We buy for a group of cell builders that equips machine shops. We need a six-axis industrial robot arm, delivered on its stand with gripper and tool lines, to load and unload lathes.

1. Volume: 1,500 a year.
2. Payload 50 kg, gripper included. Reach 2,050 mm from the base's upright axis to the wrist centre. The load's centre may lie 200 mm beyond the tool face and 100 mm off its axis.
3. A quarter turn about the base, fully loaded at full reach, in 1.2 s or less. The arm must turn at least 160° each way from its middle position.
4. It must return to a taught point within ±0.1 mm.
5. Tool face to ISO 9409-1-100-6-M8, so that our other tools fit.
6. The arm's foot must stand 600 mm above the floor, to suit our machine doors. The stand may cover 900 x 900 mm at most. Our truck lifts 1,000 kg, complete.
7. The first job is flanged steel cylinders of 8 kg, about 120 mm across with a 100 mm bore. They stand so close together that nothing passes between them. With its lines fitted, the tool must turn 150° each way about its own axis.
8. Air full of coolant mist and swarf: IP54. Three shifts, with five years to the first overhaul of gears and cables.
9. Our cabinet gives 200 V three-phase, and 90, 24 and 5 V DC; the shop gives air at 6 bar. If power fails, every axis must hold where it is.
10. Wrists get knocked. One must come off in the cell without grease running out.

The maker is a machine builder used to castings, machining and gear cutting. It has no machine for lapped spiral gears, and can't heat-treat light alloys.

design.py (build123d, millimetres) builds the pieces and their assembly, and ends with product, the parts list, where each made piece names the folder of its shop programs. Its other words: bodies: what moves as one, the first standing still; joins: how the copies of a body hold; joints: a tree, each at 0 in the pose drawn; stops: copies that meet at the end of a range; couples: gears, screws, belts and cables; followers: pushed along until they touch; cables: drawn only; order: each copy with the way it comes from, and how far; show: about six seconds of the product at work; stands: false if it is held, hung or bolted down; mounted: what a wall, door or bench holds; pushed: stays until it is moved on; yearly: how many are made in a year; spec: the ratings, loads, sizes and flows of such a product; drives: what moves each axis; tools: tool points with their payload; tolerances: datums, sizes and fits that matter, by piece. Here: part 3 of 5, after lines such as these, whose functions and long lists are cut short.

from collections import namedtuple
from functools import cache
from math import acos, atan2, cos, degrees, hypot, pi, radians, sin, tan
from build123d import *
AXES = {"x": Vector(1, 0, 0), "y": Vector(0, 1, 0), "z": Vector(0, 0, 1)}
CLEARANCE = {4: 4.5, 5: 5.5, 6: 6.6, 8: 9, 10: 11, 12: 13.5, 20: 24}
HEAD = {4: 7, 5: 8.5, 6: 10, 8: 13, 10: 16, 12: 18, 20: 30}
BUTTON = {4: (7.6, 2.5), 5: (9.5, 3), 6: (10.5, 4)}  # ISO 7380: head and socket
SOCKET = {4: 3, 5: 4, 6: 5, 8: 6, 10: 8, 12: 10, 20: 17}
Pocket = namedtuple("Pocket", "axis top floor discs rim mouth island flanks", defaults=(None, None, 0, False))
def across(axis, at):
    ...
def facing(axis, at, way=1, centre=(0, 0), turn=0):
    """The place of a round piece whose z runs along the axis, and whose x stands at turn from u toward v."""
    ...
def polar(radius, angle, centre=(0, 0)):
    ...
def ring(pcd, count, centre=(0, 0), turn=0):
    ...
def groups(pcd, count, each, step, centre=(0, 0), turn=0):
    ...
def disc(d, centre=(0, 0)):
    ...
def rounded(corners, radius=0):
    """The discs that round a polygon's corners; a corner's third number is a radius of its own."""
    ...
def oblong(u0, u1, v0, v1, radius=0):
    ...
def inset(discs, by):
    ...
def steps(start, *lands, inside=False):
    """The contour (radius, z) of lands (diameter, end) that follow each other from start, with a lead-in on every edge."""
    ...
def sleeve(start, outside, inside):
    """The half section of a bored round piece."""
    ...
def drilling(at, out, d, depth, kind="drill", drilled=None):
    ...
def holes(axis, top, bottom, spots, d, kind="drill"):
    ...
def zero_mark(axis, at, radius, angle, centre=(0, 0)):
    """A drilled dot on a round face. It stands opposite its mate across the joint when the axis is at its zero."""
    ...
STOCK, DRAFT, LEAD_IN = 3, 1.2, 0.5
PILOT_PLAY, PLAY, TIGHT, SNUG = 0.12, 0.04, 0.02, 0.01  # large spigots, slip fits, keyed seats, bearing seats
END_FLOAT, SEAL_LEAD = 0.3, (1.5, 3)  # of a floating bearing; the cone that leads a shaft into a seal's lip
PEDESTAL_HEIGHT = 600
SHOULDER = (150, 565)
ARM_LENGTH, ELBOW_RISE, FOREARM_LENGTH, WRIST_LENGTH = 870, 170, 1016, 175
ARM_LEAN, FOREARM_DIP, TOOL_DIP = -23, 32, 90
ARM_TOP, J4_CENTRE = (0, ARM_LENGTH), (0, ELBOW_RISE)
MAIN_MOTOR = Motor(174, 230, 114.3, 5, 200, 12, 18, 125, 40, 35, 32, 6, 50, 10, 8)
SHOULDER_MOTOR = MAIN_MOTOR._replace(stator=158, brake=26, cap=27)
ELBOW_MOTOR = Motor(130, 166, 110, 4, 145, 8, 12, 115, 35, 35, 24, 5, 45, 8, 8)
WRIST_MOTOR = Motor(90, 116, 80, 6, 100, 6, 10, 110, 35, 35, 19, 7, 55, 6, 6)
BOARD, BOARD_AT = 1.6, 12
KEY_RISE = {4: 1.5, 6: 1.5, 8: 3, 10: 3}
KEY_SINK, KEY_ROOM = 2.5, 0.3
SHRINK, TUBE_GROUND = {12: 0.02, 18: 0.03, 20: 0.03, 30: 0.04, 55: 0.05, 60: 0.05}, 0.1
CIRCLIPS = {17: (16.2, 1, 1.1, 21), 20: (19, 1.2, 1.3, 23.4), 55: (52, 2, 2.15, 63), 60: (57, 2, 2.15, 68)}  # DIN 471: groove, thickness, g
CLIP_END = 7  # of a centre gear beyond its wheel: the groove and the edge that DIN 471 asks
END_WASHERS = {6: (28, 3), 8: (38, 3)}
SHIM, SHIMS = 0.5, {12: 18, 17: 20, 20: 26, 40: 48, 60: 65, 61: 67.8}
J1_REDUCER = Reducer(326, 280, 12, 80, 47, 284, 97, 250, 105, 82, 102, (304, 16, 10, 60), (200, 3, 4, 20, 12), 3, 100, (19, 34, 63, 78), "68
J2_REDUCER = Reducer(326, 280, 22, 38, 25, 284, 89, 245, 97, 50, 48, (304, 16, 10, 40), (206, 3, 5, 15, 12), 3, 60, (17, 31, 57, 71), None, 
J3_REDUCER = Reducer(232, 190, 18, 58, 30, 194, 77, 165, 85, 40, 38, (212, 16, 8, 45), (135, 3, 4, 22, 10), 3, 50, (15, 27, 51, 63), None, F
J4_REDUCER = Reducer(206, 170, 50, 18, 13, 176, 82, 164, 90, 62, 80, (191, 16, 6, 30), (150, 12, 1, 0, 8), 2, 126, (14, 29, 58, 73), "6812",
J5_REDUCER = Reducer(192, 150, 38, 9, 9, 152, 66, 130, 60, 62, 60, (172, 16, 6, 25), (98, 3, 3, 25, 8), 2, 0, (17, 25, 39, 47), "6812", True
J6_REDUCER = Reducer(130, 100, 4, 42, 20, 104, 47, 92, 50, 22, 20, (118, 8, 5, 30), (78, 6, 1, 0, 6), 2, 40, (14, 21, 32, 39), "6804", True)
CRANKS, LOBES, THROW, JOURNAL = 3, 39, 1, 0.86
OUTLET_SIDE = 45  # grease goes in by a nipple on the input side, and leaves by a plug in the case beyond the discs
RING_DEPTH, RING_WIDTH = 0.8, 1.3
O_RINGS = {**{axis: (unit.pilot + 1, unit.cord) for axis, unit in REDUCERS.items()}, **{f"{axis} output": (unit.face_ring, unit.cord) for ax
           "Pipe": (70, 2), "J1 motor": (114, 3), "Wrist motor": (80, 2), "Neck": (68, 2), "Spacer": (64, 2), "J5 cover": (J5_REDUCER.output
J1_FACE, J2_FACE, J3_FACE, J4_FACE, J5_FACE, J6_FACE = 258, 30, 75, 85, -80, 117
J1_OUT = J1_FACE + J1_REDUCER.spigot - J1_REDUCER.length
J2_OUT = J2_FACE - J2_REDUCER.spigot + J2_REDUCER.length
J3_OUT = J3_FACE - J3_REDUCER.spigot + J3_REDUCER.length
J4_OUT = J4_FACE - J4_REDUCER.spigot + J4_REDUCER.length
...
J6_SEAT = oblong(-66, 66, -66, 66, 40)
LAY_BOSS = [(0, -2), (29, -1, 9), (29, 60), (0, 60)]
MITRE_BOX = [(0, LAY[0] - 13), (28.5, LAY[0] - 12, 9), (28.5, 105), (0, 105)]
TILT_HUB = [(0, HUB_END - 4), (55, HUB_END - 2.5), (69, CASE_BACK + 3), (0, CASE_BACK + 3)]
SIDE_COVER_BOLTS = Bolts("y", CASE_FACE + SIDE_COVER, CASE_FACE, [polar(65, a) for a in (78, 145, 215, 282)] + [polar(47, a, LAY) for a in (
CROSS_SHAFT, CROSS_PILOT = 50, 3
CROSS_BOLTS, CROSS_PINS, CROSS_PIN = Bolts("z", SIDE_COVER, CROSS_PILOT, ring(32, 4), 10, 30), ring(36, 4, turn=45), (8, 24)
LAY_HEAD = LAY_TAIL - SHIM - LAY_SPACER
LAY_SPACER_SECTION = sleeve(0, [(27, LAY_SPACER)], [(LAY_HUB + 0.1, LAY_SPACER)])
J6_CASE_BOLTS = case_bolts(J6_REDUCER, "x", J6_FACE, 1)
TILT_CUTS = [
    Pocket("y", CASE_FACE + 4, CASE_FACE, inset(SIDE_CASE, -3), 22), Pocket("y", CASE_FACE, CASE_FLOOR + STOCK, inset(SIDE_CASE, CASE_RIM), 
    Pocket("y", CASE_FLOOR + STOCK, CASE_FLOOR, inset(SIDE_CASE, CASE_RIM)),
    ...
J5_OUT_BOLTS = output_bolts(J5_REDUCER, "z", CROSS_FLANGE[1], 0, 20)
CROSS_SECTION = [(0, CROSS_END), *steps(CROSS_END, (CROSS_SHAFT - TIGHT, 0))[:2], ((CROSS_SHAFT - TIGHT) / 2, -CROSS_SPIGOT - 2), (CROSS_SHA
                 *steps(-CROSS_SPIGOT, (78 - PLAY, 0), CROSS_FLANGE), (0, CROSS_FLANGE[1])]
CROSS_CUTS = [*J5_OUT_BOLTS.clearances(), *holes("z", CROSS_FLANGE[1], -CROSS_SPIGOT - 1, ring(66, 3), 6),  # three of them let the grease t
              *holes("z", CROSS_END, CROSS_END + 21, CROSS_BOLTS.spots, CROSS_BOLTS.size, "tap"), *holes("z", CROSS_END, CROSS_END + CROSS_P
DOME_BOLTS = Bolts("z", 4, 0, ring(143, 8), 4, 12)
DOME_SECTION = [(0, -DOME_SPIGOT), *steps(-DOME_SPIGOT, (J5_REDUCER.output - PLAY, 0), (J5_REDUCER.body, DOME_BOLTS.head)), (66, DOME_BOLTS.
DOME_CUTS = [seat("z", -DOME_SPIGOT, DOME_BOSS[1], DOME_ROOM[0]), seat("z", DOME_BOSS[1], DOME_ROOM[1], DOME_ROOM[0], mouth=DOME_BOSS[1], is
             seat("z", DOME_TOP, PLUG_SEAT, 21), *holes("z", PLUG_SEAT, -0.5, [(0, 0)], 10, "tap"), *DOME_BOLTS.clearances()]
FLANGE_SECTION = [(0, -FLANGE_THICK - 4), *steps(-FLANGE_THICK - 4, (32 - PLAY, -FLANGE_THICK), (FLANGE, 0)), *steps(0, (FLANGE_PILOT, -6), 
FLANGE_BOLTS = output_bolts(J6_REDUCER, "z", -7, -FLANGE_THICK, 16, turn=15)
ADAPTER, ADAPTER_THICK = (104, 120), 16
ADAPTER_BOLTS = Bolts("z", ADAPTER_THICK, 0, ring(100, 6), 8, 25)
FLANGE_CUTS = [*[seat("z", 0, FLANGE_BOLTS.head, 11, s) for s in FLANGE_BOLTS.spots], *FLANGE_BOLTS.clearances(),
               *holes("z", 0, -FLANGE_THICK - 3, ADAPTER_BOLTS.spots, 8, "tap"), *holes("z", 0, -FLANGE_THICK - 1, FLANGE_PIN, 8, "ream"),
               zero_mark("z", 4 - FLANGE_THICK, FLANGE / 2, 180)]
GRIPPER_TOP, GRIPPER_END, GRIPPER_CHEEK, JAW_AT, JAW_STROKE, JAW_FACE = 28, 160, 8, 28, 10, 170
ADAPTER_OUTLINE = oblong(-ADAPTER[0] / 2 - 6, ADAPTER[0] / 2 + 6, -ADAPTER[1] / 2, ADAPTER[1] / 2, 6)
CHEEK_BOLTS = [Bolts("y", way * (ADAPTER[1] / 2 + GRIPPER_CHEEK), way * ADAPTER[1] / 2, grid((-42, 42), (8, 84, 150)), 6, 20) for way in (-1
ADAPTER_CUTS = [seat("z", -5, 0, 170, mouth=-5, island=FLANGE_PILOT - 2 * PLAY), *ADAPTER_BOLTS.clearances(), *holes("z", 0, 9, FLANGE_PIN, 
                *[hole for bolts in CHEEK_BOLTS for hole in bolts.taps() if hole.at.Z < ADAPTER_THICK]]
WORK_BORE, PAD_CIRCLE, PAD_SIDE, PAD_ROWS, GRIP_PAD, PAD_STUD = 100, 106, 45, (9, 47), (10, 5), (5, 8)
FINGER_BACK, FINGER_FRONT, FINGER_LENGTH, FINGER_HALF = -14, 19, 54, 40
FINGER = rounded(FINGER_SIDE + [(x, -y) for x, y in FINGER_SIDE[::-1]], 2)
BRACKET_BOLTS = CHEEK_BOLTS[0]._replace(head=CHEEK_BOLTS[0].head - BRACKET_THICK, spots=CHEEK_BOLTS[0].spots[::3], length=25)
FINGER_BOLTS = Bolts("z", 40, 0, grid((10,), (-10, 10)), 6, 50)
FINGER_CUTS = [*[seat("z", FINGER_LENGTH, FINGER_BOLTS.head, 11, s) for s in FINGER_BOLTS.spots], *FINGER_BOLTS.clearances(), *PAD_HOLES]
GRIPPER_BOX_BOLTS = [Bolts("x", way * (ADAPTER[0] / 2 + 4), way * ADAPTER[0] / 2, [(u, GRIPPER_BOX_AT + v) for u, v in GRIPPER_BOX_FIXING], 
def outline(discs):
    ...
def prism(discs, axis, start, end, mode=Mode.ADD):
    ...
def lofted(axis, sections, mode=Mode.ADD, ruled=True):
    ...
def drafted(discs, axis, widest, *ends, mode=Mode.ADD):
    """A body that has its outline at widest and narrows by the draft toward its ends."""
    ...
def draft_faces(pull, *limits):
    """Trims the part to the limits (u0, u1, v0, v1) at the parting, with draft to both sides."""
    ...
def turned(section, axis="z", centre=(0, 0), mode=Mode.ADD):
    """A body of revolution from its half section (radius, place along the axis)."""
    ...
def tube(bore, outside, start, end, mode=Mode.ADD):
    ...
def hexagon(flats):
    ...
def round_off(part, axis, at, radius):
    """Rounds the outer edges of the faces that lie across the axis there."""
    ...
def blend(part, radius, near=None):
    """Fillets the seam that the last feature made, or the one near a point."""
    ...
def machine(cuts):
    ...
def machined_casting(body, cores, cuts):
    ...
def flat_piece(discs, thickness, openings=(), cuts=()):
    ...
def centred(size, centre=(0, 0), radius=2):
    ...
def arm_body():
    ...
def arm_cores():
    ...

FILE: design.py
def make_lower_arm():
    return machined_casting(arm_body(), arm_cores(), ARM_CUTS)

@cache
def elbow_body():
    with BuildPart() as body:
        lofted("x", [(GEARBOX_BACK - 10, GEARBOX), (GEARBOX_FLANGE, GEARBOX), (GEARBOX_FLANGE + 6, inset(GEARBOX, 8)), (45, GEARBOX_NOSE)])
        turned(J4_BOSS, "x", J4_CENTRE)
        draft_faces("y", GEARBOX_BACK - 6.5, J4_FACE + 5, 0, 2 * GEARBOX_TOP)
        drafted(MOTOR_BOX, "y", 0, BOX_END - STOCK, BOX_START + 2)
        drafted(disc(J3_FLANGE), "y", BOX_START, J3_FACE + STOCK)
        with BuildPart() as horn:
            drafted(HORN_RIB, "y", BOX_START, HORN_RIB_TOP)
            drafted(HORN, "y", HORN_ROOT, HORN_TOP)
            blend(horn, 3.5)
            drafted(HORN_FOOT, "y", BOX_START, J3_FACE - 1)
            prism(disc(J4_REDUCER.outside + 14, J4_CENTRE), "x", J4_FACE + 4, 2 * HORN_RADII[1], Mode.SUBTRACT)
        blend(body, 8, (GEARBOX_FLANGE + 6, 8 - GEARBOX_SIDE, ELBOW_RISE))
        lofted("y", [(y, rounded([(GEARBOX_FLANGE - 5, 76), (foot, 76), (top, ELBOW_RISE), (GEARBOX_FLANGE - 5, ELBOW_RISE)], 4)) for y, foot, top in GUSSET])
        drafted(USER_PAD, "y", 0, -USER_PAD_HALF, USER_PAD_HALF)
    return body.part


@cache
def elbow_cores():
    with BuildPart() as cores:
        room = inset(GEARBOX, GEARBOX_RIM)
        lofted("x", [(GEARBOX_BACK - 45, room), (GEARBOX_FLANGE, room), (40, inset(GEARBOX_NOSE, 20))])
        drafted([(*s, BLIND_BOSS / 2) for s in VALVE_PLATE_BOLTS.spots], "y", -GEARBOX_SIDE, GEARBOX_RIM + 5 - GEARBOX_SIDE, mode=Mode.SUBTRACT)
        with BuildPart(mode=Mode.SUBTRACT):
            prism(GEARBOX, "x", *WEB)
            drafted(disc(WEB_BOSS[0], J4_CENTRE), "x", WEB[0], WEB_BOSS[1])
            for opening in (disc(70, J4_CENTRE), *WEB_WINDOWS):
                prism(opening, "x", WEB[0], WEB_BOSS[1], Mode.SUBTRACT)
        turned([(0, 29), (88, 29, 3), (88, 37), (81, 40), (81, J4_FACE + 40), (0, J4_FACE + 43)], "x", J4_CENTRE)
        prism(MOTOR_ROOM, "y", BOX_END - STOCK, J3_MOTOR_FACE - STOCK)
        drafted(MOTOR_ROOM, "y", BOX_END - STOCK, BOX_END - 45)
        turned([(0, 20), (23, 20), (23, 45), (56, 45, 3), (57, J3_FLOOR), (91, J3_FLOOR), (91, J3_FACE + STOCK), (89, J3_FACE + 35), (0, J3_FACE + 35)], "y")
    return cores.part


def make_elbow_casing():
    return machined_casting(elbow_body(), elbow_cores(), ELBOW_CUTS)


def make_motor_plate():
    with BuildPart() as plate:
        prism(GEARBOX, "x", MOTOR_FACE, GEARBOX_BACK)
        machine(MOTOR_PLATE_CUTS)
    return plate.part


@cache
def forearm_body():
    with BuildPart() as body:
        turned(FOREARM, "x")
        draft_faces("z", J4_OUT - 8.5, FOREARM_END + 8, -200, 200)
        for x in CLAMP_PADS:
            lofted("z", [(PAD_TOP - 12, centred((62, 28), (x, 0), 12)), (PAD_TOP, centred((52, 22), (x, 0), 9))])
            blend(body, 8)
        for angle in range(0, 360, 90):
            prism([(*polar(out, angle + side), r) for out, side, r in FOREARM_RIB], "x", RIB_START, NECK_FLANGE + 4)
    return body.part


@cache
def forearm_cores():
    with BuildPart() as cores:
        turned(FOREARM_ROOM, "x")
        for x in CLAMP_PADS:
            prism(disc(18, (x, 0)), "z", PAD_TOP - 24, PAD_TOP, Mode.SUBTRACT)
    return cores.part


def make_forearm():
    return machined_casting(forearm_body(), forearm_cores(), FOREARM_CUTS + FLANGE_BACKS + FOREARM_HOLES)


@cache
def wrist_body():
    with BuildPart() as body:
        turned(WRIST_RING, "y")
        draft_faces("z", -200, 200, J5_FACE - 4.5, TRUNNION_END + 4)
        turned(WRIST_FLANGE, "x")
        lofted("x", [(x, [(side, 0, radius), (2, 0, NECK)]) for x, side, radius in NECK_RIB])
        with BuildPart() as pads:
            drafted(NECK_PAD, "z", 0, -NECK_PAD_TOP, NECK_PAD_TOP)
            for way in (-1, 1):
                round_off(pads, "z", way * NECK_PAD_TOP, 4)
        draft_faces("z", WRIST_BACK - 4, 200, -200, 200)
    return body.part


@cache
def wrist_cores():
    with BuildPart() as cores:
        turned(WRIST_ROOM, "y")
        turned(NECK_ROOM, "x")
    return cores.part


def make_wrist_body():
    return machined_casting(wrist_body(), wrist_cores(), WRIST_CUTS)


@cache
def tilt_body():
    with BuildPart() as body:
        prism(SIDE_CASE, "y", CASE_BACK - 2, CASE_FACE + 5)
        draft_faces("z", -100, 200, CASE_BACK, CASE_FACE + 4)
        turned(TILT_HUB, "y")
        turned(LAY_BOSS, "y", LAY)
        turned(MITRE_BOX, "x")
        with BuildPart():
            prism(J6_SEAT, "x", 99, J6_FACE + 5)
            draft_faces("z", 99.5, J6_FACE + 4, -100, 100)
            draft_faces("z", 0, 200, -65.9, 100)
    return body.part


@cache
def tilt_cores():
    with BuildPart() as cores:
        prism(inset(SIDE_CASE, CASE_RIM + STOCK), "y", CASE_FLOOR + STOCK, CASE_FACE + 35)
        turned([(0, HUB_END - 30), (48, HUB_END - 28), (48, CASE_FACE), (0, CASE_FACE)], "y")
        prism(disc(34, LAY), "y", 6, CASE_FACE)
        turned([(0, LAY[0] - 6), (23, LAY[0] - 6, 6), (23, J6_FACE + 35), (0, J6_FACE + 36)], "x")
    return cores.part


def make_tilt_housing():
    return machined_casting(tilt_body(), tilt_cores(), TILT_CUTS)


# ---------------------------------------------------------------- turned and milled pieces


def turned_piece(section, cuts=()):
    with BuildPart() as piece:
        turned(section)
        machine(cuts)
    return piece.part


def key_seat(shaft, middle, length, width=6):
    half = (length - width) / 2
    return Pocket("x", shaft / 2, shaft / 2 - KEY_SINK, [(0, middle + way * half, (width - TIGHT) / 2) for way in (-1, 1)])


def circlip_groove(shaft, start, way):
    """Root diameter and the two flanks."""
    root, _, width, _ = CIRCLIPS[shaft]
    return root, *sorted((start, start + way * width))


def cut_groove(root, start, end):
    tube(root, root + 8, start, end, Mode.SUBTRACT)


def cut_keyway(bore, key, start, end):
    prism(oblong(0, bore / 2 + KEY_RISE[key] + KEY_ROOM, -key / 2, key / 2), "z", start, end, Mode.SUBTRACT)


def make_cable_pipe():
    return turned_piece(PIPE_SECTION, PIPE_CUTS)


def make_stop_post():
    with BuildPart() as post:
        turned(POST_SECTION)
        cut_groove(*POST_RELIEF)
        machine(POST_CUTS)
    return post.part


def make_stop_pin():
    return turned_piece(PIN_SECTION, PIVOT_BOLT.taps())


def make_seal_sleeve():
    return turned_piece(SEAL_SLEEVE)


def make_inner_spacer():
    return turned_piece(INNER_SPACER)


def make_lay_spacer():
    return turned_piece(LAY_SPACER_SECTION)


def make_outer_spacer():
    with BuildPart() as spacer:
        turned(OUTER_SPACER)
        cut_groove(*SPACER_GROOVE)
    return spacer.part


def make_tool_flange():
    return turned_piece(FLANGE_SECTION, FLANGE_CUTS)


def make_j5_cover():
    return turned_piece(DOME_SECTION, DOME_CUTS)


def make_cross_shaft():
    return turned_piece(CROSS_SECTION, CROSS_CUTS)


TUBE_CUTS, QUILL_CUTS = [key_seat(TUBE, TUBE_KEY, LONG_KEY)], [key_seat(QUILL, QUILL_KEY, LONG_KEY)]


def make_middle_shaft():
    with BuildPart() as shaft:
        turned(TUBE_SECTION)
        tube(TUBE_NECK[0], TUBE, *TUBE_NECK[1:], Mode.SUBTRACT)
        cut_teeth(TUBE_SPLINE)
        machine(TUBE_CUTS)
    return shaft.part


def make_inner_shaft():
    with BuildPart() as shaft:
        turned(QUILL_SECTION)
        cut_spline_socket(QUILL_SOCKET, QUILL_RELIEF)
        machine(QUILL_CUTS)
    return shaft.part


def make_gripper_adapter():
    with BuildPart() as adapter:
        prism(ADAPTER_OUTLINE, "z", ADAPTER_CUTS[0].top, ADAPTER_THICK)
        machine(ADAPTER_CUTS)
    return adapter.part


def make_finger():
    with BuildPart() as finger:
        prism(FINGER, "z", 0, FINGER_LENGTH)
        machine(FINGER_CUTS)
    return finger.part


# ---------------------------------------------------------------- gears


def half_gap(module, pitch_radius, radius, backlash):
    """Half the angle between two involute teeth at that radius, in radians."""
    involute = lambda angle: tan(angle) - angle
    pressure = radians(PRESSURE_ANGLE)
    return (pi * module / 2 + backlash) / (2 * pitch_radius) - involute(pressure) + involute(acos(min(1, pitch_radius * cos(pressure) / radius)))


def cut_teeth(gear):
    pitch = gear.module * gear.teeth / 2
    flank = [polar(r, degrees(half_gap(gear.module, pitch, r, SPUR_BACKLASH))) for r in (pitch - 0.75 * gear.module, pitch + 0.1 * gear.module, pitch + 1.1 * gear.module)]
    other = [(u, -v) for u, v in flank]
    root = [(pitch - 1.25 * gear.module, way * (flank[0][1] - 0.16 * gear.module)) for way in (1, -1)]
    beyond = (pitch + 1.5 * gear.module, 0)
    corners = [(flank[2], beyond), (beyond, other[2]), (other[0], root[1]), (root[1], root[0]), (root[0], flank[0])]
    gap = Face(Wire([Edge.make_three_point_arc(*flank), Edge.make_three_point_arc(*other), *[Edge.make_line(*c) for c in corners]]))
    extrude([Pos(0, 0, gear.start) * Rot(0, 0, (k + 0.5) * 360 / gear.teeth) * gap for k in range(gear.teeth)], gear.end - gear.start, dir=AXES["z"], mode=Mode.SUBTRACT)


def socket_corners(spline):
    """The broached outline of an inner spline. The play comes off the shaft's teeth."""
    pitch, step = spline.module * spline.teeth / 2, 360 / spline.teeth
    flank = [(r, step / 2 - degrees(half_gap(spline.module, pitch, r, 0))) for r in (spline.bore / 2 - 0.1, pitch, pitch + 0.6 * spline.module, pitch + 1.2 * spline.module)]
    return [polar(r, k * step + way * half) for k in range(spline.teeth) for way in (-1, 1) for r, half in flank[::-way]]


def cut_spline_socket(spline, relief):
    tube(0, *relief, Mode.SUBTRACT)
    prism([(u, v, 0) for u, v in socket_corners(spline)], "z", spline.start, spline.end, Mode.SUBTRACT)


def spur_gear(gear, section, cuts=()):
    with BuildPart() as wheel:
        turned(section)
        cut_teeth(gear)
        machine(cuts)
        cut_keyway(gear.bore, gear.key, min(z for _, z in section), max(z for _, z in section))
    return wheel.part


def pinion_section(gear, motor):
    """The hub takes the whole of the motor's shaft."""
    hub, end = gear.bore + 12, pinion_end(gear, motor)
    return sleeve(motor.shoulder, [(hub, gear.start), (tip_circle(gear), gear.end), *([(hub, end)] if end > gear.end else [])], [(gear.bore, end)])


def pinion_end(gear, motor):
    return max(gear.end, motor.reach + 0.5)


IDLER_WHEEL_SECTION, LAY_WHEEL_SECTION = [sleeve(0, [(tip_circle(gear), gear.end), (hub, SIDE_GEARS - CASE_FLOOR)], [(gear.bore, SIDE_GEARS - CASE_FLOOR)])
                                          for gear, hub in ((IDLER_WHEEL, 67), (LAY_WHEEL, 28))]
IDLER_PULLER_HOLES, LAY_PULLER_HOLES = [holes("z", 0, LAY_WHEEL.end + 1, ring(pcd, 2), 8) for pcd in (86, 44)]
SPURS = {
    "j1_pinion": (J1_PINION, pinion_section(J1_PINION, MAIN_MOTOR)), "j1_wheel": (J1_WHEEL, J1_WHEEL_SECTION),
    "j4_pinion": (J4_PINION, pinion_section(J4_PINION, WRIST_MOTOR)), "j4_wheel": (J4_WHEEL, J4_WHEEL_SECTION),
    "j5_pinion": (J5_PINION, pinion_section(J5_PINION, WRIST_MOTOR)), "j5_wheel": (J5_WHEEL, J5_WHEEL_SECTION),
    "j6_pinion": (J6_PINION, pinion_section(J6_PINION, WRIST_MOTOR)), "j6_wheel": (J6_WHEEL, J6_WHEEL_SECTION),
    "idler_wheel": (IDLER_WHEEL, IDLER_WHEEL_SECTION), "lay_wheel": (LAY_WHEEL, LAY_WHEEL_SECTION)}


def make_j1_pinion():
    return spur_gear(*SPURS["j1_pinion"])


def make_j1_wheel():
    return spur_gear(*SPURS["j1_wheel"])


def make_j4_pinion():
    return spur_gear(*SPURS["j4_pinion"])


def make_j4_wheel():
    return spur_gear(*SPURS["j4_wheel"])


def make_j5_pinion():
    return spur_gear(*SPURS["j5_pinion"])


def make_j5_wheel():
    return spur_gear(*SPURS["j5_wheel"])


def make_j6_pinion():
    return spur_gear(*SPURS["j6_pinion"])


def make_j6_wheel():
    return spur_gear(*SPURS["j6_wheel"])


def make_idler_wheel():
    return spur_gear(*SPURS["idler_wheel"], IDLER_PULLER_HOLES)


def make_lay_wheel():
    return spur_gear(*SPURS["lay_wheel"], LAY_PULLER_HOLES)


def pitch_cone(gear):
    """Half angle and length of the pitch cone. Its apex is the origin, and the gear lies below."""
    return atan2(gear.teeth, gear.mate), BEVEL_MODULE * hypot(gear.teeth, gear.mate) / 2


def on_cone(gear, along, above):
    angle = pitch_cone(gear)[0]
    return along * sin(angle) + above * cos(angle), above * sin(angle) - along * cos(angle)


def bevel_rim(gear):
    """The blank's corners round the teeth: heel root, heel tip, toe tip, toe root."""
    heel = pitch_cone(gear)[1]
    toe = heel - gear.face
    return [on_cone(gear, along, above * along / heel) for along, above in ((heel, -BEVEL_DEDENDUM - 0.5), (heel, BEVEL_ADDENDUM), (toe, BEVEL_ADDENDUM), (toe, -BEVEL_DEDENDUM - 0.5))]


def gap_ends(gear):
    heel = pitch_cone(gear)[1]
    return heel - gear.face - 3.5, heel + 1


def gap_flank(gear, along, part):
    """A point (aside, above the pitch cone) of a gap's flank: part 0 at the root fillet, 1 clear of the tip."""
    angle, heel = pitch_cone(gear)
    scale, pitch = along / heel, along * tan(angle)
    low = pitch - BEVEL_DEDENDUM * scale + fillet_height(gear)
    radius = low + (pitch + (BEVEL_ADDENDUM + 0.4) * scale - low) * part
    half = half_gap(BEVEL_MODULE * scale, pitch, radius, BEVEL_BACKLASH)
    return radius * sin(half), radius * cos(half) - pitch


def fillet_height(gear):
    angle, heel = pitch_cone(gear)
    return BEVEL_FILLET * cos(angle - BEVEL_DEDENDUM / heel)


def gap_section(gear, along):
    def point(aside, above):
        radius, z = on_cone(gear, along, above)
        return Vector(radius, aside, z)

    flank = [gap_flank(gear, along, k / 4) for k in range(5)]
    corner = [(flank[0][0] - BEVEL_FILLET * (1 - cos(a)), flank[0][1] - fillet_height(gear) * sin(a)) for a in (0, pi / 4, pi / 2)]
    edges = [Edge.make_line(point(v, w), point(-v, w)) for v, w in (flank[-1], corner[-1])]
    for way in (-1, 1):
        edges += [Edge.make_spline([point(way * v, w) for v, w in flank]), Edge.make_three_point_arc(*[point(way * v, w) for v, w in corner])]
    return Wire(edges)


def bevel_gear(gear, section, cuts=(), grooves=(), keyway=None):
    gap = Solid.make_loft([gap_section(gear, along) for along in gap_ends(gear)], ruled=True)
    with BuildPart() as bevel:
        turned(section)
        with PolarLocations(0, gear.teeth):
            add(gap, mode=Mode.SUBTRACT)
        for groove in grooves:
            cut_groove(*groove)
        machine(cuts)
        if keyway:
            cut_keyway(*keyway)
    return bevel.part


# Bevel blanks, from the apex downward
PINION_FRONT, INNER_BEARING, NUT_THREAD = -45, -160, (40, 1.5, -170)
J5_PINION_SECTION = [*steps(PINION_TAIL, (37.5, NUT_THREAD[2]), (NUT_THREAD[0], NUT_AT + 4), (40 + SNUG, NECK_BEARING + SHIM), (47, -55))[:-2], (23.5, -55), *bevel_rim(J5_BEVEL_PINION)[:3], (20.3, PINION_FRONT),
                     *steps(PINION_FRONT, (26 - SNUG, PINION_FRONT - 5), (23, INNER_BEARING), (26 - SNUG, TUBE_SOCKET), (PINION_SOCKET.bore, PINION_TAIL), inside=True)[:-2],
                     (PINION_SOCKET.bore / 2, PINION_TAIL + 3), (PINION_SOCKET.bore / 2 + 3, PINION_TAIL)]
QUILL_NECK = (10.5, QUILL_SPLINE.end, SHANK_TAIL)  # for the hob to run out; 42 MPa of shear at the drive's peak
J6_PINION_SECTION = [(0, QUILL_SPLINE.start), *seal_land(tip_circle(QUILL_SPLINE), QUILL_SPLINE.start, SHANK_TAIL)[:2], (tip_circle(QUILL_SPLINE) / 2, SHANK_TAIL),
                     ((17 - TIGHT) / 2, SHANK_TAIL + SEAL_LEAD[1]), *steps(SHANK_TAIL, (17 - TIGHT, PINION_FRONT + SHIM), (20, -42))[2:-2], (10, -42), (19, -42),
                     *bevel_rim(J6_BEVEL_PINION)[:3], (0, bevel_rim(J6_BEVEL_PINION)[2][1])]
J6_PINION_GROOVE = circlip_groove(17, INNER_BEARING - 5 - SHIM, -1)
WHEEL_FRONT, WHEEL_BACK, WHEEL_BORE = -25.5, -39.5, shrunk_on(J5_REDUCER.gear, TIGHT)
J5_BEVEL_SECTION = [*steps(WHEEL_BACK, (88, -32.5))[:-2], (44, -32.5), (49.9, -32.5), *bevel_rim(J5_BEVEL_WHEEL)[:3], (42.3, WHEEL_FRONT), *steps(WHEEL_FRONT, (WHEEL_BORE, WHEEL_BACK), inside=True)]
IDLER_FRONT, IDLER_BACK, SIDE_SHAFT_END, SIDE_CLIPS = -20, -28, -92.5, -SIDE_GEARS - SHIM
IDLER_SECTION = [*steps(SIDE_SHAFT_END, (60 - TIGHT, -TRUNNION_END), (60 + SNUG, SHIM - IDLER_BEARINGS[0]), (65, IDLER_BACK))[:-2], (32.5, IDLER_BACK), (36.9, IDLER_BACK),
                 *bevel_rim(IDLER_BEVEL)[:3], (31.1, IDLER_FRONT), *steps(IDLER_FRONT, (CROSS_SHAFT + 2, SIDE_SHAFT_END), inside=True)]
SIDE_KEY_AT = WHEEL_KEY / 2 - SIDE_GEARS
IDLER_CUTS, IDLER_GROOVE = [key_seat(IDLER_HUB, SIDE_KEY_AT, WHEEL_KEY_SEAT)], circlip_groove(60, SIDE_CLIPS, -1)
MITRE_HEAD = [*bevel_rim(MITRE)[:3], (0, bevel_rim(MITRE)[2][1])]

LAY_JOURNAL = BEARINGS["69/22"][0] + SNUG
LAY_SECTION = [(0, SIDE_SHAFT_END), *steps(SIDE_SHAFT_END, (LAY_HUB, LEAD_IN - LAY_HEAD), (LAY_JOURNAL, BEARINGS["69/22"][2] - LAY_HEAD), (26, -22))[:-2], (13, -22), (15, -22), *MITRE_HEAD]
LAY_CUTS, LAY_GROOVE = [key_seat(LAY_HUB, SIDE_KEY_AT, WHEEL_KEY_SEAT)], circlip_groove(20, SIDE_CLIPS, -1)
MITRE_BACK, MITRE_SHANK, MITRE_TAIL, MITRE_KEY_AT = -20.5, 12, -44, -32.5
MITRE_SEAT = MITRE_SHANK + SHRINK[MITRE_SHANK]
MITRE_SECTION = [(0, MITRE_TAIL), *steps(MITRE_TAIL, (MITRE_SEAT, MITRE_BACK))[:-2], (MITRE_SEAT / 2, MITRE_BACK), (15, MITRE_BACK), *MITRE_HEAD]
MITRE_CUTS = [key_seat(MITRE_SHANK, MITRE_KEY_AT, MITRE_KEY, 4), *holes("z", MITRE_TAIL, MITRE_TAIL + 10, [(0, 0)], 5, "tap")]


def make_j5_bevel_pinion():
    with BuildPart() as pinion:
        add(bevel_gear(J5_BEVEL_PINION, J5_PINION_SECTION))
        cut_spline_socket(PINION_SOCKET, PINION_RELIEF)
    return pinion.part


def make_j6_bevel_pinion():
    with BuildPart() as pinion:
        add(bevel_gear(J6_BEVEL_PINION, J6_PINION_SECTION, grooves=[J6_PINION_GROOVE, QUILL_NECK]))
        cut_teeth(QUILL_SPLINE)
    return pinion.part


def make_j5_bevel_wheel():
    return bevel_gear(J5_BEVEL_WHEEL, J5_BEVEL_SECTION, keyway=(WHEEL_BORE, 6, WHEEL_BACK, WHEEL_FRONT))


def make_idler_bevel():
    return bevel_gear(IDLER_BEVEL, IDLER_SECTION, IDLER_CUTS, [IDLER_GROOVE])


def make_lay_mitre():
    return bevel_gear(MITRE, LAY_SECTION, LAY_CUTS, [LAY_GROOVE])


def make_j6_mitre():
    return bevel_gear(MITRE, MITRE_SECTION, MITRE_CUTS)


# ---------------------------------------------------------------- bought units: motors and reducers


def shaft_key(shaft, width, start, end):
    prism([(0, start + width / 2, width / 2), (0, end - width / 2, width / 2)], "x", shaft / 2 - 2, shaft / 2 + KEY_RISE[width])


def plain_holes(spots, d, start, end):
    extrude([across("z", start) * outline(disc(d, s)) for s in spots], end - start, dir=AXES["z"], mode=Mode.SUBTRACT)


def make_stator(motor):
    """Flange, laminated stator and end shields with the rotor's bearings."""
    with BuildPart() as stator:
        prism(centred((motor.square - 4,) * 2), "z", -motor.stator, -motor.flange)
        prism(rounded(ring((motor.pcd - HEAD[motor.screw] - 6) / cos(pi / 4), 4, turn=45)), "z", -motor.stator, 0, Mode.INTERSECT)
        prism(centred((motor.square,) * 2), "z", -motor.flange, 0)
        prism(disc(motor.corners), "z", -motor.stator, 0, Mode.INTERSECT)
        turned([(0, 0), *steps(0, (motor.pilot - 2 * PLAY, motor.spigot)), (0, motor.spigot)])
        plain_holes(ring(motor.pcd, 4), CLEARANCE[motor.screw], -motor.flange, 0)
        tube(0, motor.shaft + 6.1, -motor.stator, motor.spigot, Mode.SUBTRACT)
        tube(0, motor.square * 0.56, 14 - motor.stator, -motor.flange - 2, Mode.SUBTRACT)
    return stator.part


def make_rotor(motor):
    """Keyed shaft with its magnets, brake disc and code disc."""
    with BuildPart() as rotor:
        tail = -motor.stator - motor.brake - 8
        turned([(0, tail), *steps(tail, (motor.shaft, -motor.stator), (motor.shaft + 6, 16 - motor.stator), (motor.square * 0.56 - 2, -motor.flange - 4),
                                  (motor.shaft + 6, motor.shoulder), (motor.shaft - TIGHT, motor.reach)), (0, motor.reach)])
        tube(0, motor.square * 0.7 - 2, -motor.stator - 11, -motor.stator - 5)
        tube(0, motor.square * 0.42, tail, tail + 1.5)
        shaft_key(motor.shaft, motor.key, motor.shoulder + 3, motor.reach - 3)
        tube(0, motor.draw, motor.reach - 20, motor.reach, Mode.SUBTRACT)
    return rotor.part


def plug_ends(motor):
    """Where the power lead and the encoder lead leave their angled plugs, toward +x."""
    return [(motor.square * 0.45, way * motor.square * 0.16, -motor.stator - motor.brake - 16) for way in (1, -1)]


def make_brake(motor):
    with BuildPart() as brake:
        back, (x, y, z) = -motor.stator - motor.brake, plug_ends(motor)[0]
        turned([(motor.shaft / 2 + 0.5, back), (motor.square * 0.44, back, 4), (motor.square * 0.44, -motor.stator), (motor.shaft / 2 + 0.5, -motor.stator)])
        tube(motor.shaft, motor.square * 0.7, -motor.stator - 12, -motor.stator - 4, Mode.SUBTRACT)
        prism(oblong(motor.square * 0.29, x - 3, y - 11, y + 11, 2), "z", z - 11, back)
        prism(disc(20, (y, z)), "x", x - 4, x)
    return brake.part


def make_encoder(motor):
    with BuildPart() as encoder:
        front, (x, y, z) = -motor.stator - motor.brake, plug_ends(motor)[1]
        turned([(0, front - motor.cap), (motor.square * 0.26, front - motor.cap, 6), (motor.square * 0.28, front), (0, front)])
        prism(disc(16, (y, z)), "x", 0, x)
        tube(0, motor.square * 0.46, front - BOARD_AT - BOARD, front, Mode.SUBTRACT)
        tube(0, motor.square * 0.42, front - motor.cap + 4, front, Mode.SUBTRACT)
    return encoder.part


def make_encoder_board(motor):
    """The reading head faces the code disc; counter chip, line driver and back-up capacitor lie behind."""
    with BuildPart() as board:
        face, step = -motor.stator - motor.brake - BOARD_AT, motor.square * 0.13
        tube(0, motor.square * 0.46, face - BOARD, face)
        prism(centred((8, 10), (step, 0), 1), "z", face, face + 3)
        for part, height in ((centred((12, 12), radius=1), 2), (centred((8, 5), (0, step), 1), 2), (disc(9, (-step, 0)), 7)):
            prism(part, "z", face - BOARD - height, face - BOARD)
    return board.part


def input_bearings(unit):
    """Where the two bearings of a closed unit's input gear begin."""
    return 0, unit.zones[2] + 2


def case_outlet(unit):
    return drilling((*polar(unit.outside / 2, OUTLET_SIDE), unit.zones[2] - 2), (*polar(1, OUTLET_SIDE), 0), 6, 10, "tap", (unit.outside - unit.output) / 2 + 1)


def case_taps(unit):
    """J5's case takes the cover, which has the outlet."""
    return [hole._replace(at=hole.at + (0, 0, unit.end)) for hole in DOME_BOLTS.taps()] if unit is J5_REDUCER else [case_outlet(unit)]


def crank_spots(unit):
    return [polar((unit.output + unit.gear) / 4 - 1.5, k * 360 / CRANKS) for k in range(CRANKS)]


def post_spots(unit):
    return ring((unit.output + unit.gear) / 2 - 3, CRANKS)


def ring_groove(bore, cord, face, way):
    tube(bore, bore + 2 * RING_WIDTH * cord, *sorted((face, face - way * RING_DEPTH * cord)), Mode.SUBTRACT)


def make_reducer_case(unit):
    with BuildPart() as case:
        pcd, count, size, _ = unit.bolts
        top = unit.spigot + unit.flange
        _, seat_d, width = BEARINGS[unit.bearing] if unit.closed else (0, 0, 0)
        cover = [(seat_d, width), (seat_d - 3, width + 2)] if unit.closed else []
        turned(sleeve(0, [(unit.pilot - PILOT_PLAY, unit.spigot), (unit.outside, top), (unit.body, unit.end)], [*cover, (unit.output + 0.1, unit.end)]))
        if unit.closed:
            plain_holes(ring(seat_d + 12, CRANKS), 8, 0, width + 2)  # for the grease
        if unit is J5_REDUCER:
            ring_groove(*O_RINGS["J5 cover"], unit.end, 1)
        else:
            machine([zero_mark("z", top - 4, unit.outside / 2, 0)])
        machine(case_taps(unit))
        ring_groove(unit.pilot + 1, unit.cord, unit.spigot, -1)
        plain_holes(ring(pcd, count), CLEARANCE[size], unit.spigot, top)
        plain_holes(ring(pcd, count), HEAD[size] + 1, unit.spigot + unit.grip, top + 1)
    return case.part


def make_reducer_carrier(unit):
    with BuildPart() as carrier:
        spurs, rear, discs, front = unit.zones
        journal = round(JOURNAL * unit.output)
        tube(unit.bore, journal, spurs, rear)
        turned(sleeve(discs, [(journal, front), (unit.output - PILOT_PLAY, unit.length)], [(unit.bore, unit.length)]))
        for post in post_spots(unit):
            prism(disc(round(0.14 * unit.output), post), "z", rear, discs)
        plain_holes(crank_spots(unit), round(0.09 * unit.output), spurs, front)
        plain_holes(groups(*unit.out_bolts[:4]), unit.out_bolts[4], unit.length - 2.2 * unit.out_bolts[4], unit.length)
        if unit.face_ring:
            ring_groove(unit.face_ring, unit.cord, unit.length, 1)
        if unit.bearing:
            _, seat_d, width = BEARINGS[unit.bearing]
            start, end = (input_bearings(unit)[1], unit.length) if unit.closed else (spurs, spurs + width)
            tube(0, seat_d - SNUG, start, end, Mode.SUBTRACT)
            tube(0, seat_d - 5, start - 1, end + 1, Mode.SUBTRACT)
    return carrier.part


def make_main_bearing(unit):
    with BuildPart() as bearing:
        tube(round(JOURNAL * unit.output) + 0.06, unit.output + 0.1, 0, unit.zones[1] - unit.zones[0] - 1)
    return bearing.part


def make_cycloid_disc(unit):
    with BuildPart() as lobed:
        _, rear, discs, _ = unit.zones
        radius = unit.output / 2 - 2 * THROW
        lobes = [Edge.make_three_point_arc(*[polar(radius - 2 * THROW * (i != 1), (k + i / 2) * 360 / LOBES, (THROW, 0)) for i in range(3)]) for k in range(LOBES)]
        extrude(Face(Wire(lobes)), (discs - rear) / 2 - 0.7, dir=AXES["z"])
        plain_holes([(0, 0)], unit.bore + 2, 0, discs)
        plain_holes(crank_spots(unit), round(0.09 * unit.output), 0, discs)
        plain_holes(post_spots(unit), round(0.14 * unit.output) + 3 * THROW, 0, discs)
    return lobed.part


def make_crank(unit):
    with BuildPart() as crank:
        spurs, _, _, front = unit.zones
        tube(0, 2 * crank_spots(unit)[0][0] - unit.gear - 0.6, BEARINGS[unit.bearing][2] + 2.5 if unit.closed else 4, spurs - 0.5)
        tube(0, round(0.09 * unit.output), spurs - 0.5, front)
    return crank.part


def input_gear_for(unit, motor):
    """A solid reducer's input gear: a cap on the motor's shaft, drawn on by a screw."""
    with BuildPart() as gear:
        floor, end = motor.reach + 1, motor.reach + 1 + 0.6 * motor.draw
        turned(sleeve(motor.shoulder, [(unit.gear, end)], [(motor.shaft, floor), (CLEARANCE[motor.draw], end)]))
        cut_keyway(motor.shaft, motor.key, motor.shoulder, floor)
    return gear.part


def make_j1_centre_gear():
    with BuildPart() as gear:
        spurs, top = J1_REDUCER.zones[0], J1_FACE + J1_REDUCER.spigot
        turned(sleeve(top - GEAR_CEILING - 10, [(80 + SNUG, top - GEAR_CEILING), (J1_WHEEL.bore - TIGHT, top - J1_WHEEL_AT), (J1_REDUCER.gear, spurs - 2), (85, spurs), (80 + SNUG, spurs + 12)], [(PIPE + 3, spurs + 12)]))
        shaft_key(J1_WHEEL.bore, J1_WHEEL.key, top - GEAR_CEILING + 2, top - J1_WHEEL_AT - 2)
    return gear.part


def wheel_seat(shaft, clip, shoulder):
    cut_groove(*circlip_groove(shaft, clip, -1))
    machine([key_seat(shaft, (clip + shoulder) / 2, WHEEL_KEY_SEAT)._replace(top=shaft / 2 + KEY_SINK)])


def make_j4_centre_gear():
    """Its z is the forearm's x."""
    with BuildPart() as gear:
        spurs = J4_OUT - J4_REDUCER.length + J4_REDUCER.zones[0]
        lands = [(J4_HUB - TIGHT, J4_SEAT[1]), (60 + SNUG, WEB_BEARING + 10), (64, spurs - 11), (J4_REDUCER.gear, spurs - 1.5), (64, spurs), (60 + SNUG, spurs + 10)]
        turned(sleeve(J4_SEAT[0] - CLIP_END, lands, [(TUBE + 8, spurs + 10)]))
        wheel_seat(J4_HUB, *J4_SEAT)
    return gear.part


def input_journal(unit):
    """The lands of a closed unit's input gear: a collar outside each bearing locates it."""
    end = input_bearings(unit)[1] + BEARINGS[unit.bearing][2]
    return [(unit.gear + 4, 0), (unit.gear, end), (unit.gear + 4, end + 2)]


def make_j5_centre_gear():
    with BuildPart() as gear:
        lands, (clip, shoulder) = input_journal(J5_REDUCER), [J5_OUT + J5_REDUCER.length - y for y in (WHEEL_FRONT + SHIM, WHEEL_BACK - SHIM)]
        turned(sleeve(clip - CLIP_END, [(J5_REDUCER.gear - TIGHT, shoulder), *lands], [(CROSS_SHAFT + 2, lands[-1][1])]))
        wheel_seat(J5_REDUCER.gear, clip, shoulder)
    return gear.part


def make_j6_input_gear():
    with BuildPart() as gear:
        lands, (mouth, floor) = input_journal(J6_REDUCER), [LAY[0] - z - (J6_OUT - J6_REDUCER.length) for z in (MITRE_BACK - SHIM, MITRE_TAIL - 1)]
        turned(sleeve(mouth, lands, [(MITRE_SHANK, floor), (CLEARANCE[5], floor + 2.5), (HEAD[5] + 1.5, lands[-1][1])]))
        cut_keyway(MITRE_SHANK, 4, mouth, floor)
    return gear.part


# ---------------------------------------------------------------- standard parts and fittings

SCREWS = {name: (bolts.size, bolts.length) for name, bolts in {
    "Base bolt": BASE_BOLTS, "Pipe screw": PIPE_BOLTS, "Panel screw": PANEL_BOLTS, "Socket screw": SOCKET_BOLTS, "J1 motor screw": J1_MOTOR_BOLTS, "J2 motor screw": J2_MOTOR_BOLTS,
    "J3 motor screw": J3_MOTOR_BOLTS, "Wrist motor screw": WRIST_MOTOR_BOLTS, "Hood screw": HOOD_BOLTS, "Tunnel screw": TUNNEL_BOLTS, "Riser screw": RISER_BOLTS,
    "Motor plate screw": MOTOR_PLATE_BOLTS, "Elbow cover screw": BOX_COVER_BOLTS, "Box screw": JUNCTION_BOLTS, "Valve plate screw": VALVE_PLATE_BOLTS, "Valve screw": VALVE_BOLTS,
    "Wrist screw": WRIST_BOLTS, "Side cover screw": SIDE_COVER_BOLTS, "Adapter screw": ADAPTER_BOLTS, "Cheek screw": CHEEK_BOLTS[0], "Finger screw": FINGER_BOLTS,
    "Battery screw": BATTERY_LID_BOLTS, "Cross shaft screw": CROSS_BOLTS, "Earth screw": BASE_EARTH, "Pivot screw": PIVOT_BOLT, "Bumper screw": BUFFER_BOLT,
    "J5 cover screw": DOME_BOLTS, "Bracket screw": BRACKET_BOLTS, "Outlet screw": FRONT_PLATE_BOLTS, "Entry screw": TUNNEL_ENTRY_BOLTS,
    "J1 output screw": J1_OUT_BOLTS, "J2 output screw": J2_OUT_BOLTS, "J3 output screw": J3_OUT_BOLTS, "J4 output screw": J4_OUT_BOLTS, "J5 output screw": J5_OUT_BOLTS,
    "J6 output screw": FLANGE_BOLTS, "J1 case screw": J1_CASE_BOLTS, "J2 case screw": J2_CASE_BOLTS, "J3 case screw": J3_CASE_BOLTS, "J4 case screw": J4_CASE_BOLTS,
    "J5 case screw": J5_CASE_BOLTS, "J6 case screw": J6_CASE_BOLTS}.items()}
SCREWS |= {"J1 draw screw": (8, 20), "J2 draw screw": (8, 20), "J3 draw screw": (8, 20), "J4 draw screw": (6, 20), "J5 draw screw": (6, 20), "J6 draw screw": (6, 20), "Mitre screw": (5, 12)}


@cache
def make_screw(size, length):
    with BuildPart() as screw:
        turned([(0, -length), *steps(-length, (size, 0))[:2], (size / 2, 0), (HEAD[size] / 2, 0), *steps(0, (HEAD[size], size))[2:], (0, size)])
        prism(hexagon(SOCKET[size]), "z", 0.45 * size, size, Mode.SUBTRACT)
    return screw.part


def screw_for(bolts):
    return make_screw(bolts.size, bolts.length)


def make_button_screw(size, length, flange=0):
    with BuildPart() as screw:
        head, socket = BUTTON[size]
        turned([(0, -length), (size / 2, -length), (size / 2, 0), (head / 2, 0), (head / 2, 0.5), (head / 2 - 0.75, 0.28 * size), (0.4 * size, 0.55 * size), (0, 0.55 * size)])
        if flange:
            tube(0, flange, 0, 1)
        prism(hexagon(socket), "z", 0.2 * size, size, Mode.SUBTRACT)
    return screw.part


def make_set_screw(size, length):
    with BuildPart() as screw:
        turned([(0, -length), *steps(-length, (size, 0)), (0, 0)])
        prism(hexagon(size / 2), "z", -0.4 * length, 0, Mode.SUBTRACT)
    return screw.part


def make_collar_plug():
    with BuildPart() as plug:
        turned([(0, -8), *steps(-8, (10, 0), (14, 3)), (0, 3)])
        prism(hexagon(5), "z", -2, 3, Mode.SUBTRACT)
    return plug.part


def make_end_cap(bore, width):
    rim, wall = bore / 2 + 0.15, 1.5
    return turned_piece([(rim - wall, 0), (rim, 0), (rim, width), (0, width), (0, width - wall), (rim - wall, width - wall)])


def make_ring(bore, outside, width):
    return turned_piece([(bore / 2, 0), (outside / 2, 0), (outside / 2, width), (bore / 2, width)])


def make_end_washer(size):
    return make_ring(CLEARANCE[size], *END_WASHERS[size])


def make_shim(bore):
    return make_ring(bore + 0.1, SHIMS[bore], SHIM)


def make_dowel(d, length):
    return turned_piece([(0, 0), *steps(0, (d, length)), (0, length)])


def bearing_ring(number, seat_d, gap):
    """The row of balls is a ridge on the inner ring, which runs in the outer ring's groove. The room of the cage is sunk in the outer ring's faces."""
    bore, outside, width = BEARINGS[number]
    land, crest, rim = [(bore + part * (outside - bore)) / 2 + gap for part in (0.3, 0.48, 0.7)]
    half = [(seat_d / 2, 0), *([(rim, 0), (rim, 0.3), (land, 0.3)] if gap else [(land, 0)]), (land, 0.2 * width), (crest, 0.4 * width)]
    return turned_piece(half + [(r, width - z) for r, z in half[::-1]])


def make_inner_ring(number):
    return bearing_ring(number, BEARINGS[number][0], 0)


def make_outer_ring(number):
    return bearing_ring(number, BEARINGS[number][1], 0.03)


def make_lip_seal(name):
    bore, outside, width = SEALS[name]
    r, rim, wall = bore / 2 - 0.3, outside / 2 + 0.15, min(2, (outside - bore) / 8)
    return turned_piece([(r + wall / 2, 0), (rim, 0), (rim, width), (rim - wall, width), (rim - wall, wall), (r + 1.5 * wall, wall),
                         (r + 1.25 * wall, width - wall / 2), (r, width - wall), (r, width - 1.5 * wall)])


def make_o_ring(name):
    bore, cord = O_RINGS[name]
    with BuildPart() as o_ring:
        Torus((bore + cord) / 2, cord / 2)
    return o_ring.part


def make_circlip(shaft):
    with BuildPart() as clip:
        root, thickness, _, outside = CIRCLIPS[shaft]
        tube(root, outside, 0, thickness)
        prism(oblong(0, outside, -1.5, 1.5), "z", 0, thickness, Mode.SUBTRACT)
    return clip.part


def make_key(width, length):
    with BuildPart() as key:
        prism(inset(key_seat(0, 0, length, width).discs, -TIGHT / 2), "x", -KEY_SINK, KEY_RISE[width])
    return key.part


def make_square_key(width, length):
    with BuildPart() as key:
        prism(centred((width, length), radius=0.2), "x", -KEY_SINK, KEY_RISE[width])
    return key.part


def make_lock_nut():
    with BuildPart() as nut:
        turned([(20, 0), (24, 0), (29, 2), (29, 7), (25, 7), (25, 11), (20, 11)])
        with PolarLocations(29, 4):
            Box(5, 6, 20, mode=Mode.SUBTRACT)
    return nut.part


def make_eyebolt():
    with BuildPart() as eyebolt:
        with Locations(Plane.YZ * Pos(0, 26)):
            Torus(21, 6)
        turned([(0, -20.5), (6, -20.5), (6, 0), (15, 0), (15, 4), (10, 9), (0, 9)])
        tube(12, 40, -3, 0, Mode.SUBTRACT)
    return eyebolt.part


def make_grease_nipple():
    with BuildPart() as nipple:
        turned([(0.7, -6), (3, -6), (3, 3), (2, 5), (3.2, 8), (2.2, 10), (0.7, 10)])
        prism(hexagon(7), "z", 0, 3)
    return nipple.part


def make_bumper(d, height, stud, length):
    return turned_piece([(0, -length), (stud / 2, -length), (stud / 2, 0), (d / 2, 0), (d / 2, height, height / 4), (0, height)])


def make_buffer_block():
    with BuildPart() as block:
        prism(centred(J3_BUFFER[:2], radius=4), "z", 0, J3_BUFFER[2])
        round_off(block, "z", J3_BUFFER[2], 3)
        tube(0, CLEARANCE[BUFFER_BOLT.size], 0, BUFFER_BOLT.head, Mode.SUBTRACT)
        tube(0, HEAD[BUFFER_BOLT.size] + 1, BUFFER_BOLT.head, J3_BUFFER[2], Mode.SUBTRACT)
    return block.part


def make_hub_seal():
    """Its lip stands out along the axis."""
    bore, outside, width = HUB_SEAL
    r, rim = bore / 2, outside / 2 + 0.15
    return turned_piece([(r, 0), (rim, 0), (rim, width / 2), (r + 2.5, width / 2), (rim - 1, width - 1), (rim - 2, width), (r, width / 2)])


def make_cable_entry(flange, block, fixing, leads):
    """A split frame on its gasket, whose rubber inserts grip and seal each lead."""
    with BuildPart() as entry:
        prism(flange, "z", 0, ENTRY_FLANGE)
        prism(block, "z", 0, ENTRY_HEIGHT)
        plain_holes(fixing, CLEARANCE[4], 0, ENTRY_FLANGE)
        for lead in leads:
            plain_holes([lead.entry], lead.d, 0, ENTRY_HEIGHT)
    return entry.part


def make_air_fitting():
    """A bulkhead elbow for 8 mm hose: its shoulder lies behind the panel, and its inner port looks along x."""
    with BuildPart() as fitting:
        turned([(0, -19), (7.5, -19, 3), (7.5, 0), (8, 0), (8, 18), (5, 18), (5, 20), (7, 20), (7, UNION_TIP), (0, UNION_TIP)])
        prism(hexagon(19), "z", -4, 0)
        prism(disc(13, (0, UNION_PORT[2])), "x", 0, UNION_PORT[0])
        tube(0, 6, UNION_PORT[2] - 4, UNION_TIP, Mode.SUBTRACT)
        prism(disc(5.5, (0, UNION_PORT[2])), "x", 0, UNION_PORT[0], Mode.SUBTRACT)
    return fitting.part


def make_union_nut():
    return flat_piece(hexagon(24), 8, [disc(16)])


def make_earth_lug():
    with BuildPart() as lug:
        add(flat_piece([(0, 0, 6), (10, 0, 2)], 1, [disc(CLEARANCE[6])]))
        prism(disc(5.5, (0, 3)), "x", 8, 16)
    return lug.part


def make_harness_clamp():
    """Grips the trunks, the hose and the earth wire side by side."""
    with BuildPart() as clamp:
        half = FLAT_HARNESS[0] / 2 + 3
        prism(oblong(-half, half, 0, CLAMP_RISE + 11, 3), "y", -8, 8)
        prism(centred(FLAT_HARNESS, (0, CLAMP_RISE), 5), "y", -8, 8, Mode.SUBTRACT)
        tube(0, 6, -8, 0)
    return clamp.part


def make_blank_cap():
    return turned_piece([(0, -7), (11.6, -7), (12.5, -PANEL_SHEET - 0.2), (12, -PANEL_SHEET), (12, 0), (17, 0), (17, 8, 2), (0, 8)])


def make_grommet(outside, bore, length):
    return turned_piece([(bore / 2, -length), (outside / 2 + 0.5, -length), (outside / 2 + 0.5, 0), (outside / 2 + 5, 0), (outside / 2 + 5, 4, 2), (bore / 2, 4, 2)])


def make_conduit_holder(d):
    with BuildPart() as clamp:
        prism([(0, d / 2 + 4, d / 2 + 3.5), (-8, 3, 3), (8, 3, 3)], "x", -14, 14)
        prism(disc(d, (0, d / 2 + 4)), "x", -14, 14, Mode.SUBTRACT)
        tube(0, 8, -12, 0)
    return clamp.part


def make_socket(cutout, fixing, contacts):
    """A bulkhead housing with its keyed insert and locking lever."""
    with BuildPart() as socket:
        prism(centred((cutout[0] + 10, 2 * fixing[-1][1] + 12), radius=5), "z", 0, 4)
        prism(centred((cutout[0] + 6, cutout[1] + 4), radius=4), "z", 0, 26)
        prism(centred((cutout[0] - 1, cutout[1] - 1)), "z", -16, 0)
        prism(centred((cutout[0] - 6, cutout[1] - 8)), "z", 18, 26, Mode.SUBTRACT)
        prism(centred((4, cutout[1] * 0.6), (cutout[0] / 2 + 4, 0), 1), "z", 12, 36)
        for d, spots in contacts:
            plain_holes(spots, d, 10, 18)
        plain_holes(fixing, CLEARANCE[4], 0, 4)
    return socket.part


def make_battery_box():
    with BuildPart() as box:
        prism(centred((100, 86), radius=5), "z", 0, 4)
        prism(inset(centred(BATTERY_CUTOUT), 0.5), "z", BATTERY_PROUD - CELL[1] - 4, BATTERY_PROUD)
        plain_holes(CELLS, CELL[0] + 0.4, BATTERY_PROUD - CELL[1], BATTERY_PROUD)
        plain_holes(BATTERY_FIXING, CLEARANCE[4], 0, 4)
        machine(BATTERY_LID_BOLTS.taps())
    return box.part


def make_battery_lid():
    with BuildPart() as lid:
        prism(centred((80, 82), radius=5), "z", 0, 8)
        round_off(lid, "z", 8, 3)
        plain_holes(BATTERY_LID_BOLTS.spots, CLEARANCE[4], 0, 8)
    return lid.part


def make_cell():
    return turned_piece([(0, 0), *steps(0, (CELL[0], CELL[1] - 1.5), (9, CELL[1])), (0, CELL[1])])


def make_box(size, fixing, modules=1):
    """A valve terminal or junction box on its foot, its modules side by side."""
    with BuildPart() as box:
        prism(centred((size[0], 2 * fixing[-1][1] + 12), radius=5), "z", 0, 4)
        pitch = size[1] / modules
        for k in range(modules):
            prism(centred((size[0] - 2, pitch - 1.5), (0, (k + 0.5) * pitch - size[1] / 2), 5), "z", 0, size[2])
        round_off(box, "z", size[2], 3)
        plain_holes(fixing, CLEARANCE[4], 0, 4)
    return box.part

def make_junction_box():
    with BuildPart() as box:
        add(make_box(JUNCTION, JUNCTION_FIXING))
        lid, (u, v) = JUNCTION[2], JUNCTION_ENTRY
        prism([(u, v, ARM_ENTRY[1][0][2])], "z", lid, lid + ENTRY_HEIGHT)
        for lead in ARM_LEADS:
            plain_holes([(u + lead.entry[0], v - lead.entry[1])], lead.d, lid, lid + ENTRY_HEIGHT)
    return box.part


GRIPPER_TAPS = [hole for bolts in CHEEK_BOLTS + GRIPPER_BOX_BOLTS for hole in bolts.taps() if hole.at.Z > GRIPPER_TOP]
JAW = rounded([(-26, -30), (26, -30), (26, -20), (20, -20), (20, 0), (-20, 0), (-20, -20), (-26, -20)], 1)


def make_gripper_body():
    with BuildPart() as body:
        prism(centred(ADAPTER, radius=3), "z", GRIPPER_TOP, GRIPPER_END)
        for way in (-1, 1):
            prism([(u, v + JAW_FACE, r + 0.05) for u, v, r in JAW], "x", way * (JAW_AT - JAW_STROKE - 17), way * (JAW_AT + 19), Mode.SUBTRACT)
        machine(GRIPPER_TAPS)
    return body.part


def make_grip_pad():
    """A hexagon with rings of teeth on its face."""
    with BuildPart() as pad:
        (d, height), (size, length) = GRIP_PAD, PAD_STUD
        teeth = [(d / 2 - 0.2 - 0.8 * k, height - 0.8 * (1 - k % 2)) for k in range(6)]
        turned([(0, -length), (size / 2, -length), (size / 2, 0), (teeth[0][0], 0), *teeth, (0, teeth[0][1])])
        prism(hexagon(d), "z", 0, height - 2)
    return pad.part


def make_jaw():
    with BuildPart() as jaw:
        prism(JAW, "x", -17, 19)
        machine(FINGER_BOLTS.taps())
    return jaw.part


# ---------------------------------------------------------------- places, body by body

BASE = Pos(0, 0, PEDESTAL_HEIGHT) * Rot(0, 0, -90)
ARM = BASE * Pos(SHOULDER[0], 0, SHOULDER[1]) * Rot(0, ARM_LEAN, 0)
ELBOW = ARM * Pos(0, 0, ARM_LENGTH) * Rot(0, FOREARM_DIP - ARM_LEAN, 0)
FORE = ELBOW * Pos(0, 0, ELBOW_RISE)
WRIST = FORE * Pos(FOREARM_LENGTH, 0, 0)
TILT = WRIST * Rot(0, TOOL_DIP - FOREARM_DIP, 0)
TOOL = TILT * facing("x", WRIST_LENGTH)


def up(z):
    return Pos(0, 0, z)


def in_mesh(gear, mate, mate_turn, side):
    """How far a gear is turned to mesh, if it stands toward side from its mate."""
    return side + 180 + 180 / gear.teeth + (side - mate_turn) * mate.teeth / gear.teeth


J1_UNIT = BASE * facing("z", J1_OUT + J1_REDUCER.length, -1)
J2_UNIT, J2_OUTPUT = BASE * facing("y", J2_OUT - J2_REDUCER.length, 1, SHOULDER), ARM * facing("y", J2_OUT - J2_REDUCER.length, turn=90)
J3_UNIT, J3_OUTPUT = ELBOW * facing("y", J3_OUT - J3_REDUCER.length), ARM * facing("y", J3_OUT - J3_REDUCER.length, 1, ARM_TOP)
J4_UNIT = FORE * facing("x", J4_OUT - J4_REDUCER.length)
J5_UNIT, J5_OUTPUT = [link * facing("y", J5_OUT + J5_REDUCER.length, -1) for link in (WRIST, TILT)]
J6_UNIT, J6_OUTPUT = [TILT * facing("x", J6_OUT - J6_REDUCER.length, turn=turn) for turn in (0, 15)]
MOTORS = {"J1": (MAIN_MOTOR, "Main", BASE * facing("z", DECK, -1, J1_MOTOR_AT, J1_MOTOR_SIDE + 90)),
          "J2": (SHOULDER_MOTOR, "Shoulder", BASE * facing("y", CHEEK_BACK, 1, SHOULDER, 270)),
          "J3": (ELBOW_MOTOR, "Elbow", ELBOW * facing("y", J3_MOTOR_FACE, turn=180)),
          **{axis: (WRIST_MOTOR, "Wrist", ELBOW * facing("x", MOTOR_FACE, 1, centre, turn)) for axis, centre, turn in zip(("J4", "J5", "J6"), WRIST_MOTORS, (180, 180, 270))}}
J1_ROTOR = BASE * facing("z", DECK, -1, J1_MOTOR_AT, in_mesh(J1_PINION, J1_WHEEL, 0, J1_MOTOR_SIDE))
J4_ROTOR, J5_ROTOR, J6_ROTOR = [ELBOW * facing("x", MOTOR_FACE, 1, centre, in_mesh(pinion, wheel, 0, side))
                                for centre, side, pinion, wheel in zip(WRIST_MOTORS, WRIST_MOTOR_SIDES, (J4_PINION, J5_PINION, J6_PINION), (J4_WHEEL, J5_WHEEL, J6_WHEEL))]
SHAFTS, PINIONS = FORE * facing("x", 0), WRIST * facing("x", 0)
J5_BEVEL_TURN, IDLER_TURN = 180 + 180 / J5_BEVEL_WHEEL.teeth, 180 + 180 / IDLER_BEVEL.teeth + TOOL_DIP - FOREARM_DIP
LAY_TURN = in_mesh(LAY_WHEEL, IDLER_WHEEL, IDLER_TURN, 0)
IDLER, LAY_SHAFT = TILT * facing("y", 0, -1, turn=IDLER_TURN), TILT * facing("y", 0, -1, LAY, LAY_TURN)
J6_MITRE, J6_INPUT = [TILT * facing("x", LAY[0], way, turn=180 / MITRE.teeth + LAY_TURN) for way in (-1, 1)]
CROSS, DOME, COVER = J5_OUTPUT * up(J5_REDUCER.length), J5_UNIT * up(J5_REDUCER.end), TILT * facing("y", CASE_FACE)
JAWS = [TOOL * Rot(0, 0, turn) * Pos(JAW_AT, 0, JAW_FACE) for turn in (0, 180)]
OVER, HALF_TURN = Rot(180, 0, 0), Rot(0, 0, 180)
CASES = {"J1": J1_UNIT * HALF_TURN, "J2": J2_UNIT * HALF_TURN, "J3": J3_UNIT * HALF_TURN, "J4": J4_UNIT, "J5": J5_UNIT, "J6": J6_UNIT * HALF_TURN}
SPACERS, PIVOT = PINIONS * up(NECK_BEARING - BEARINGS["6008"][2]) * OVER, BASE * facing("x", STOP_PIVOT.at.X, 1, (0, STOP_PIVOT.at.Z))
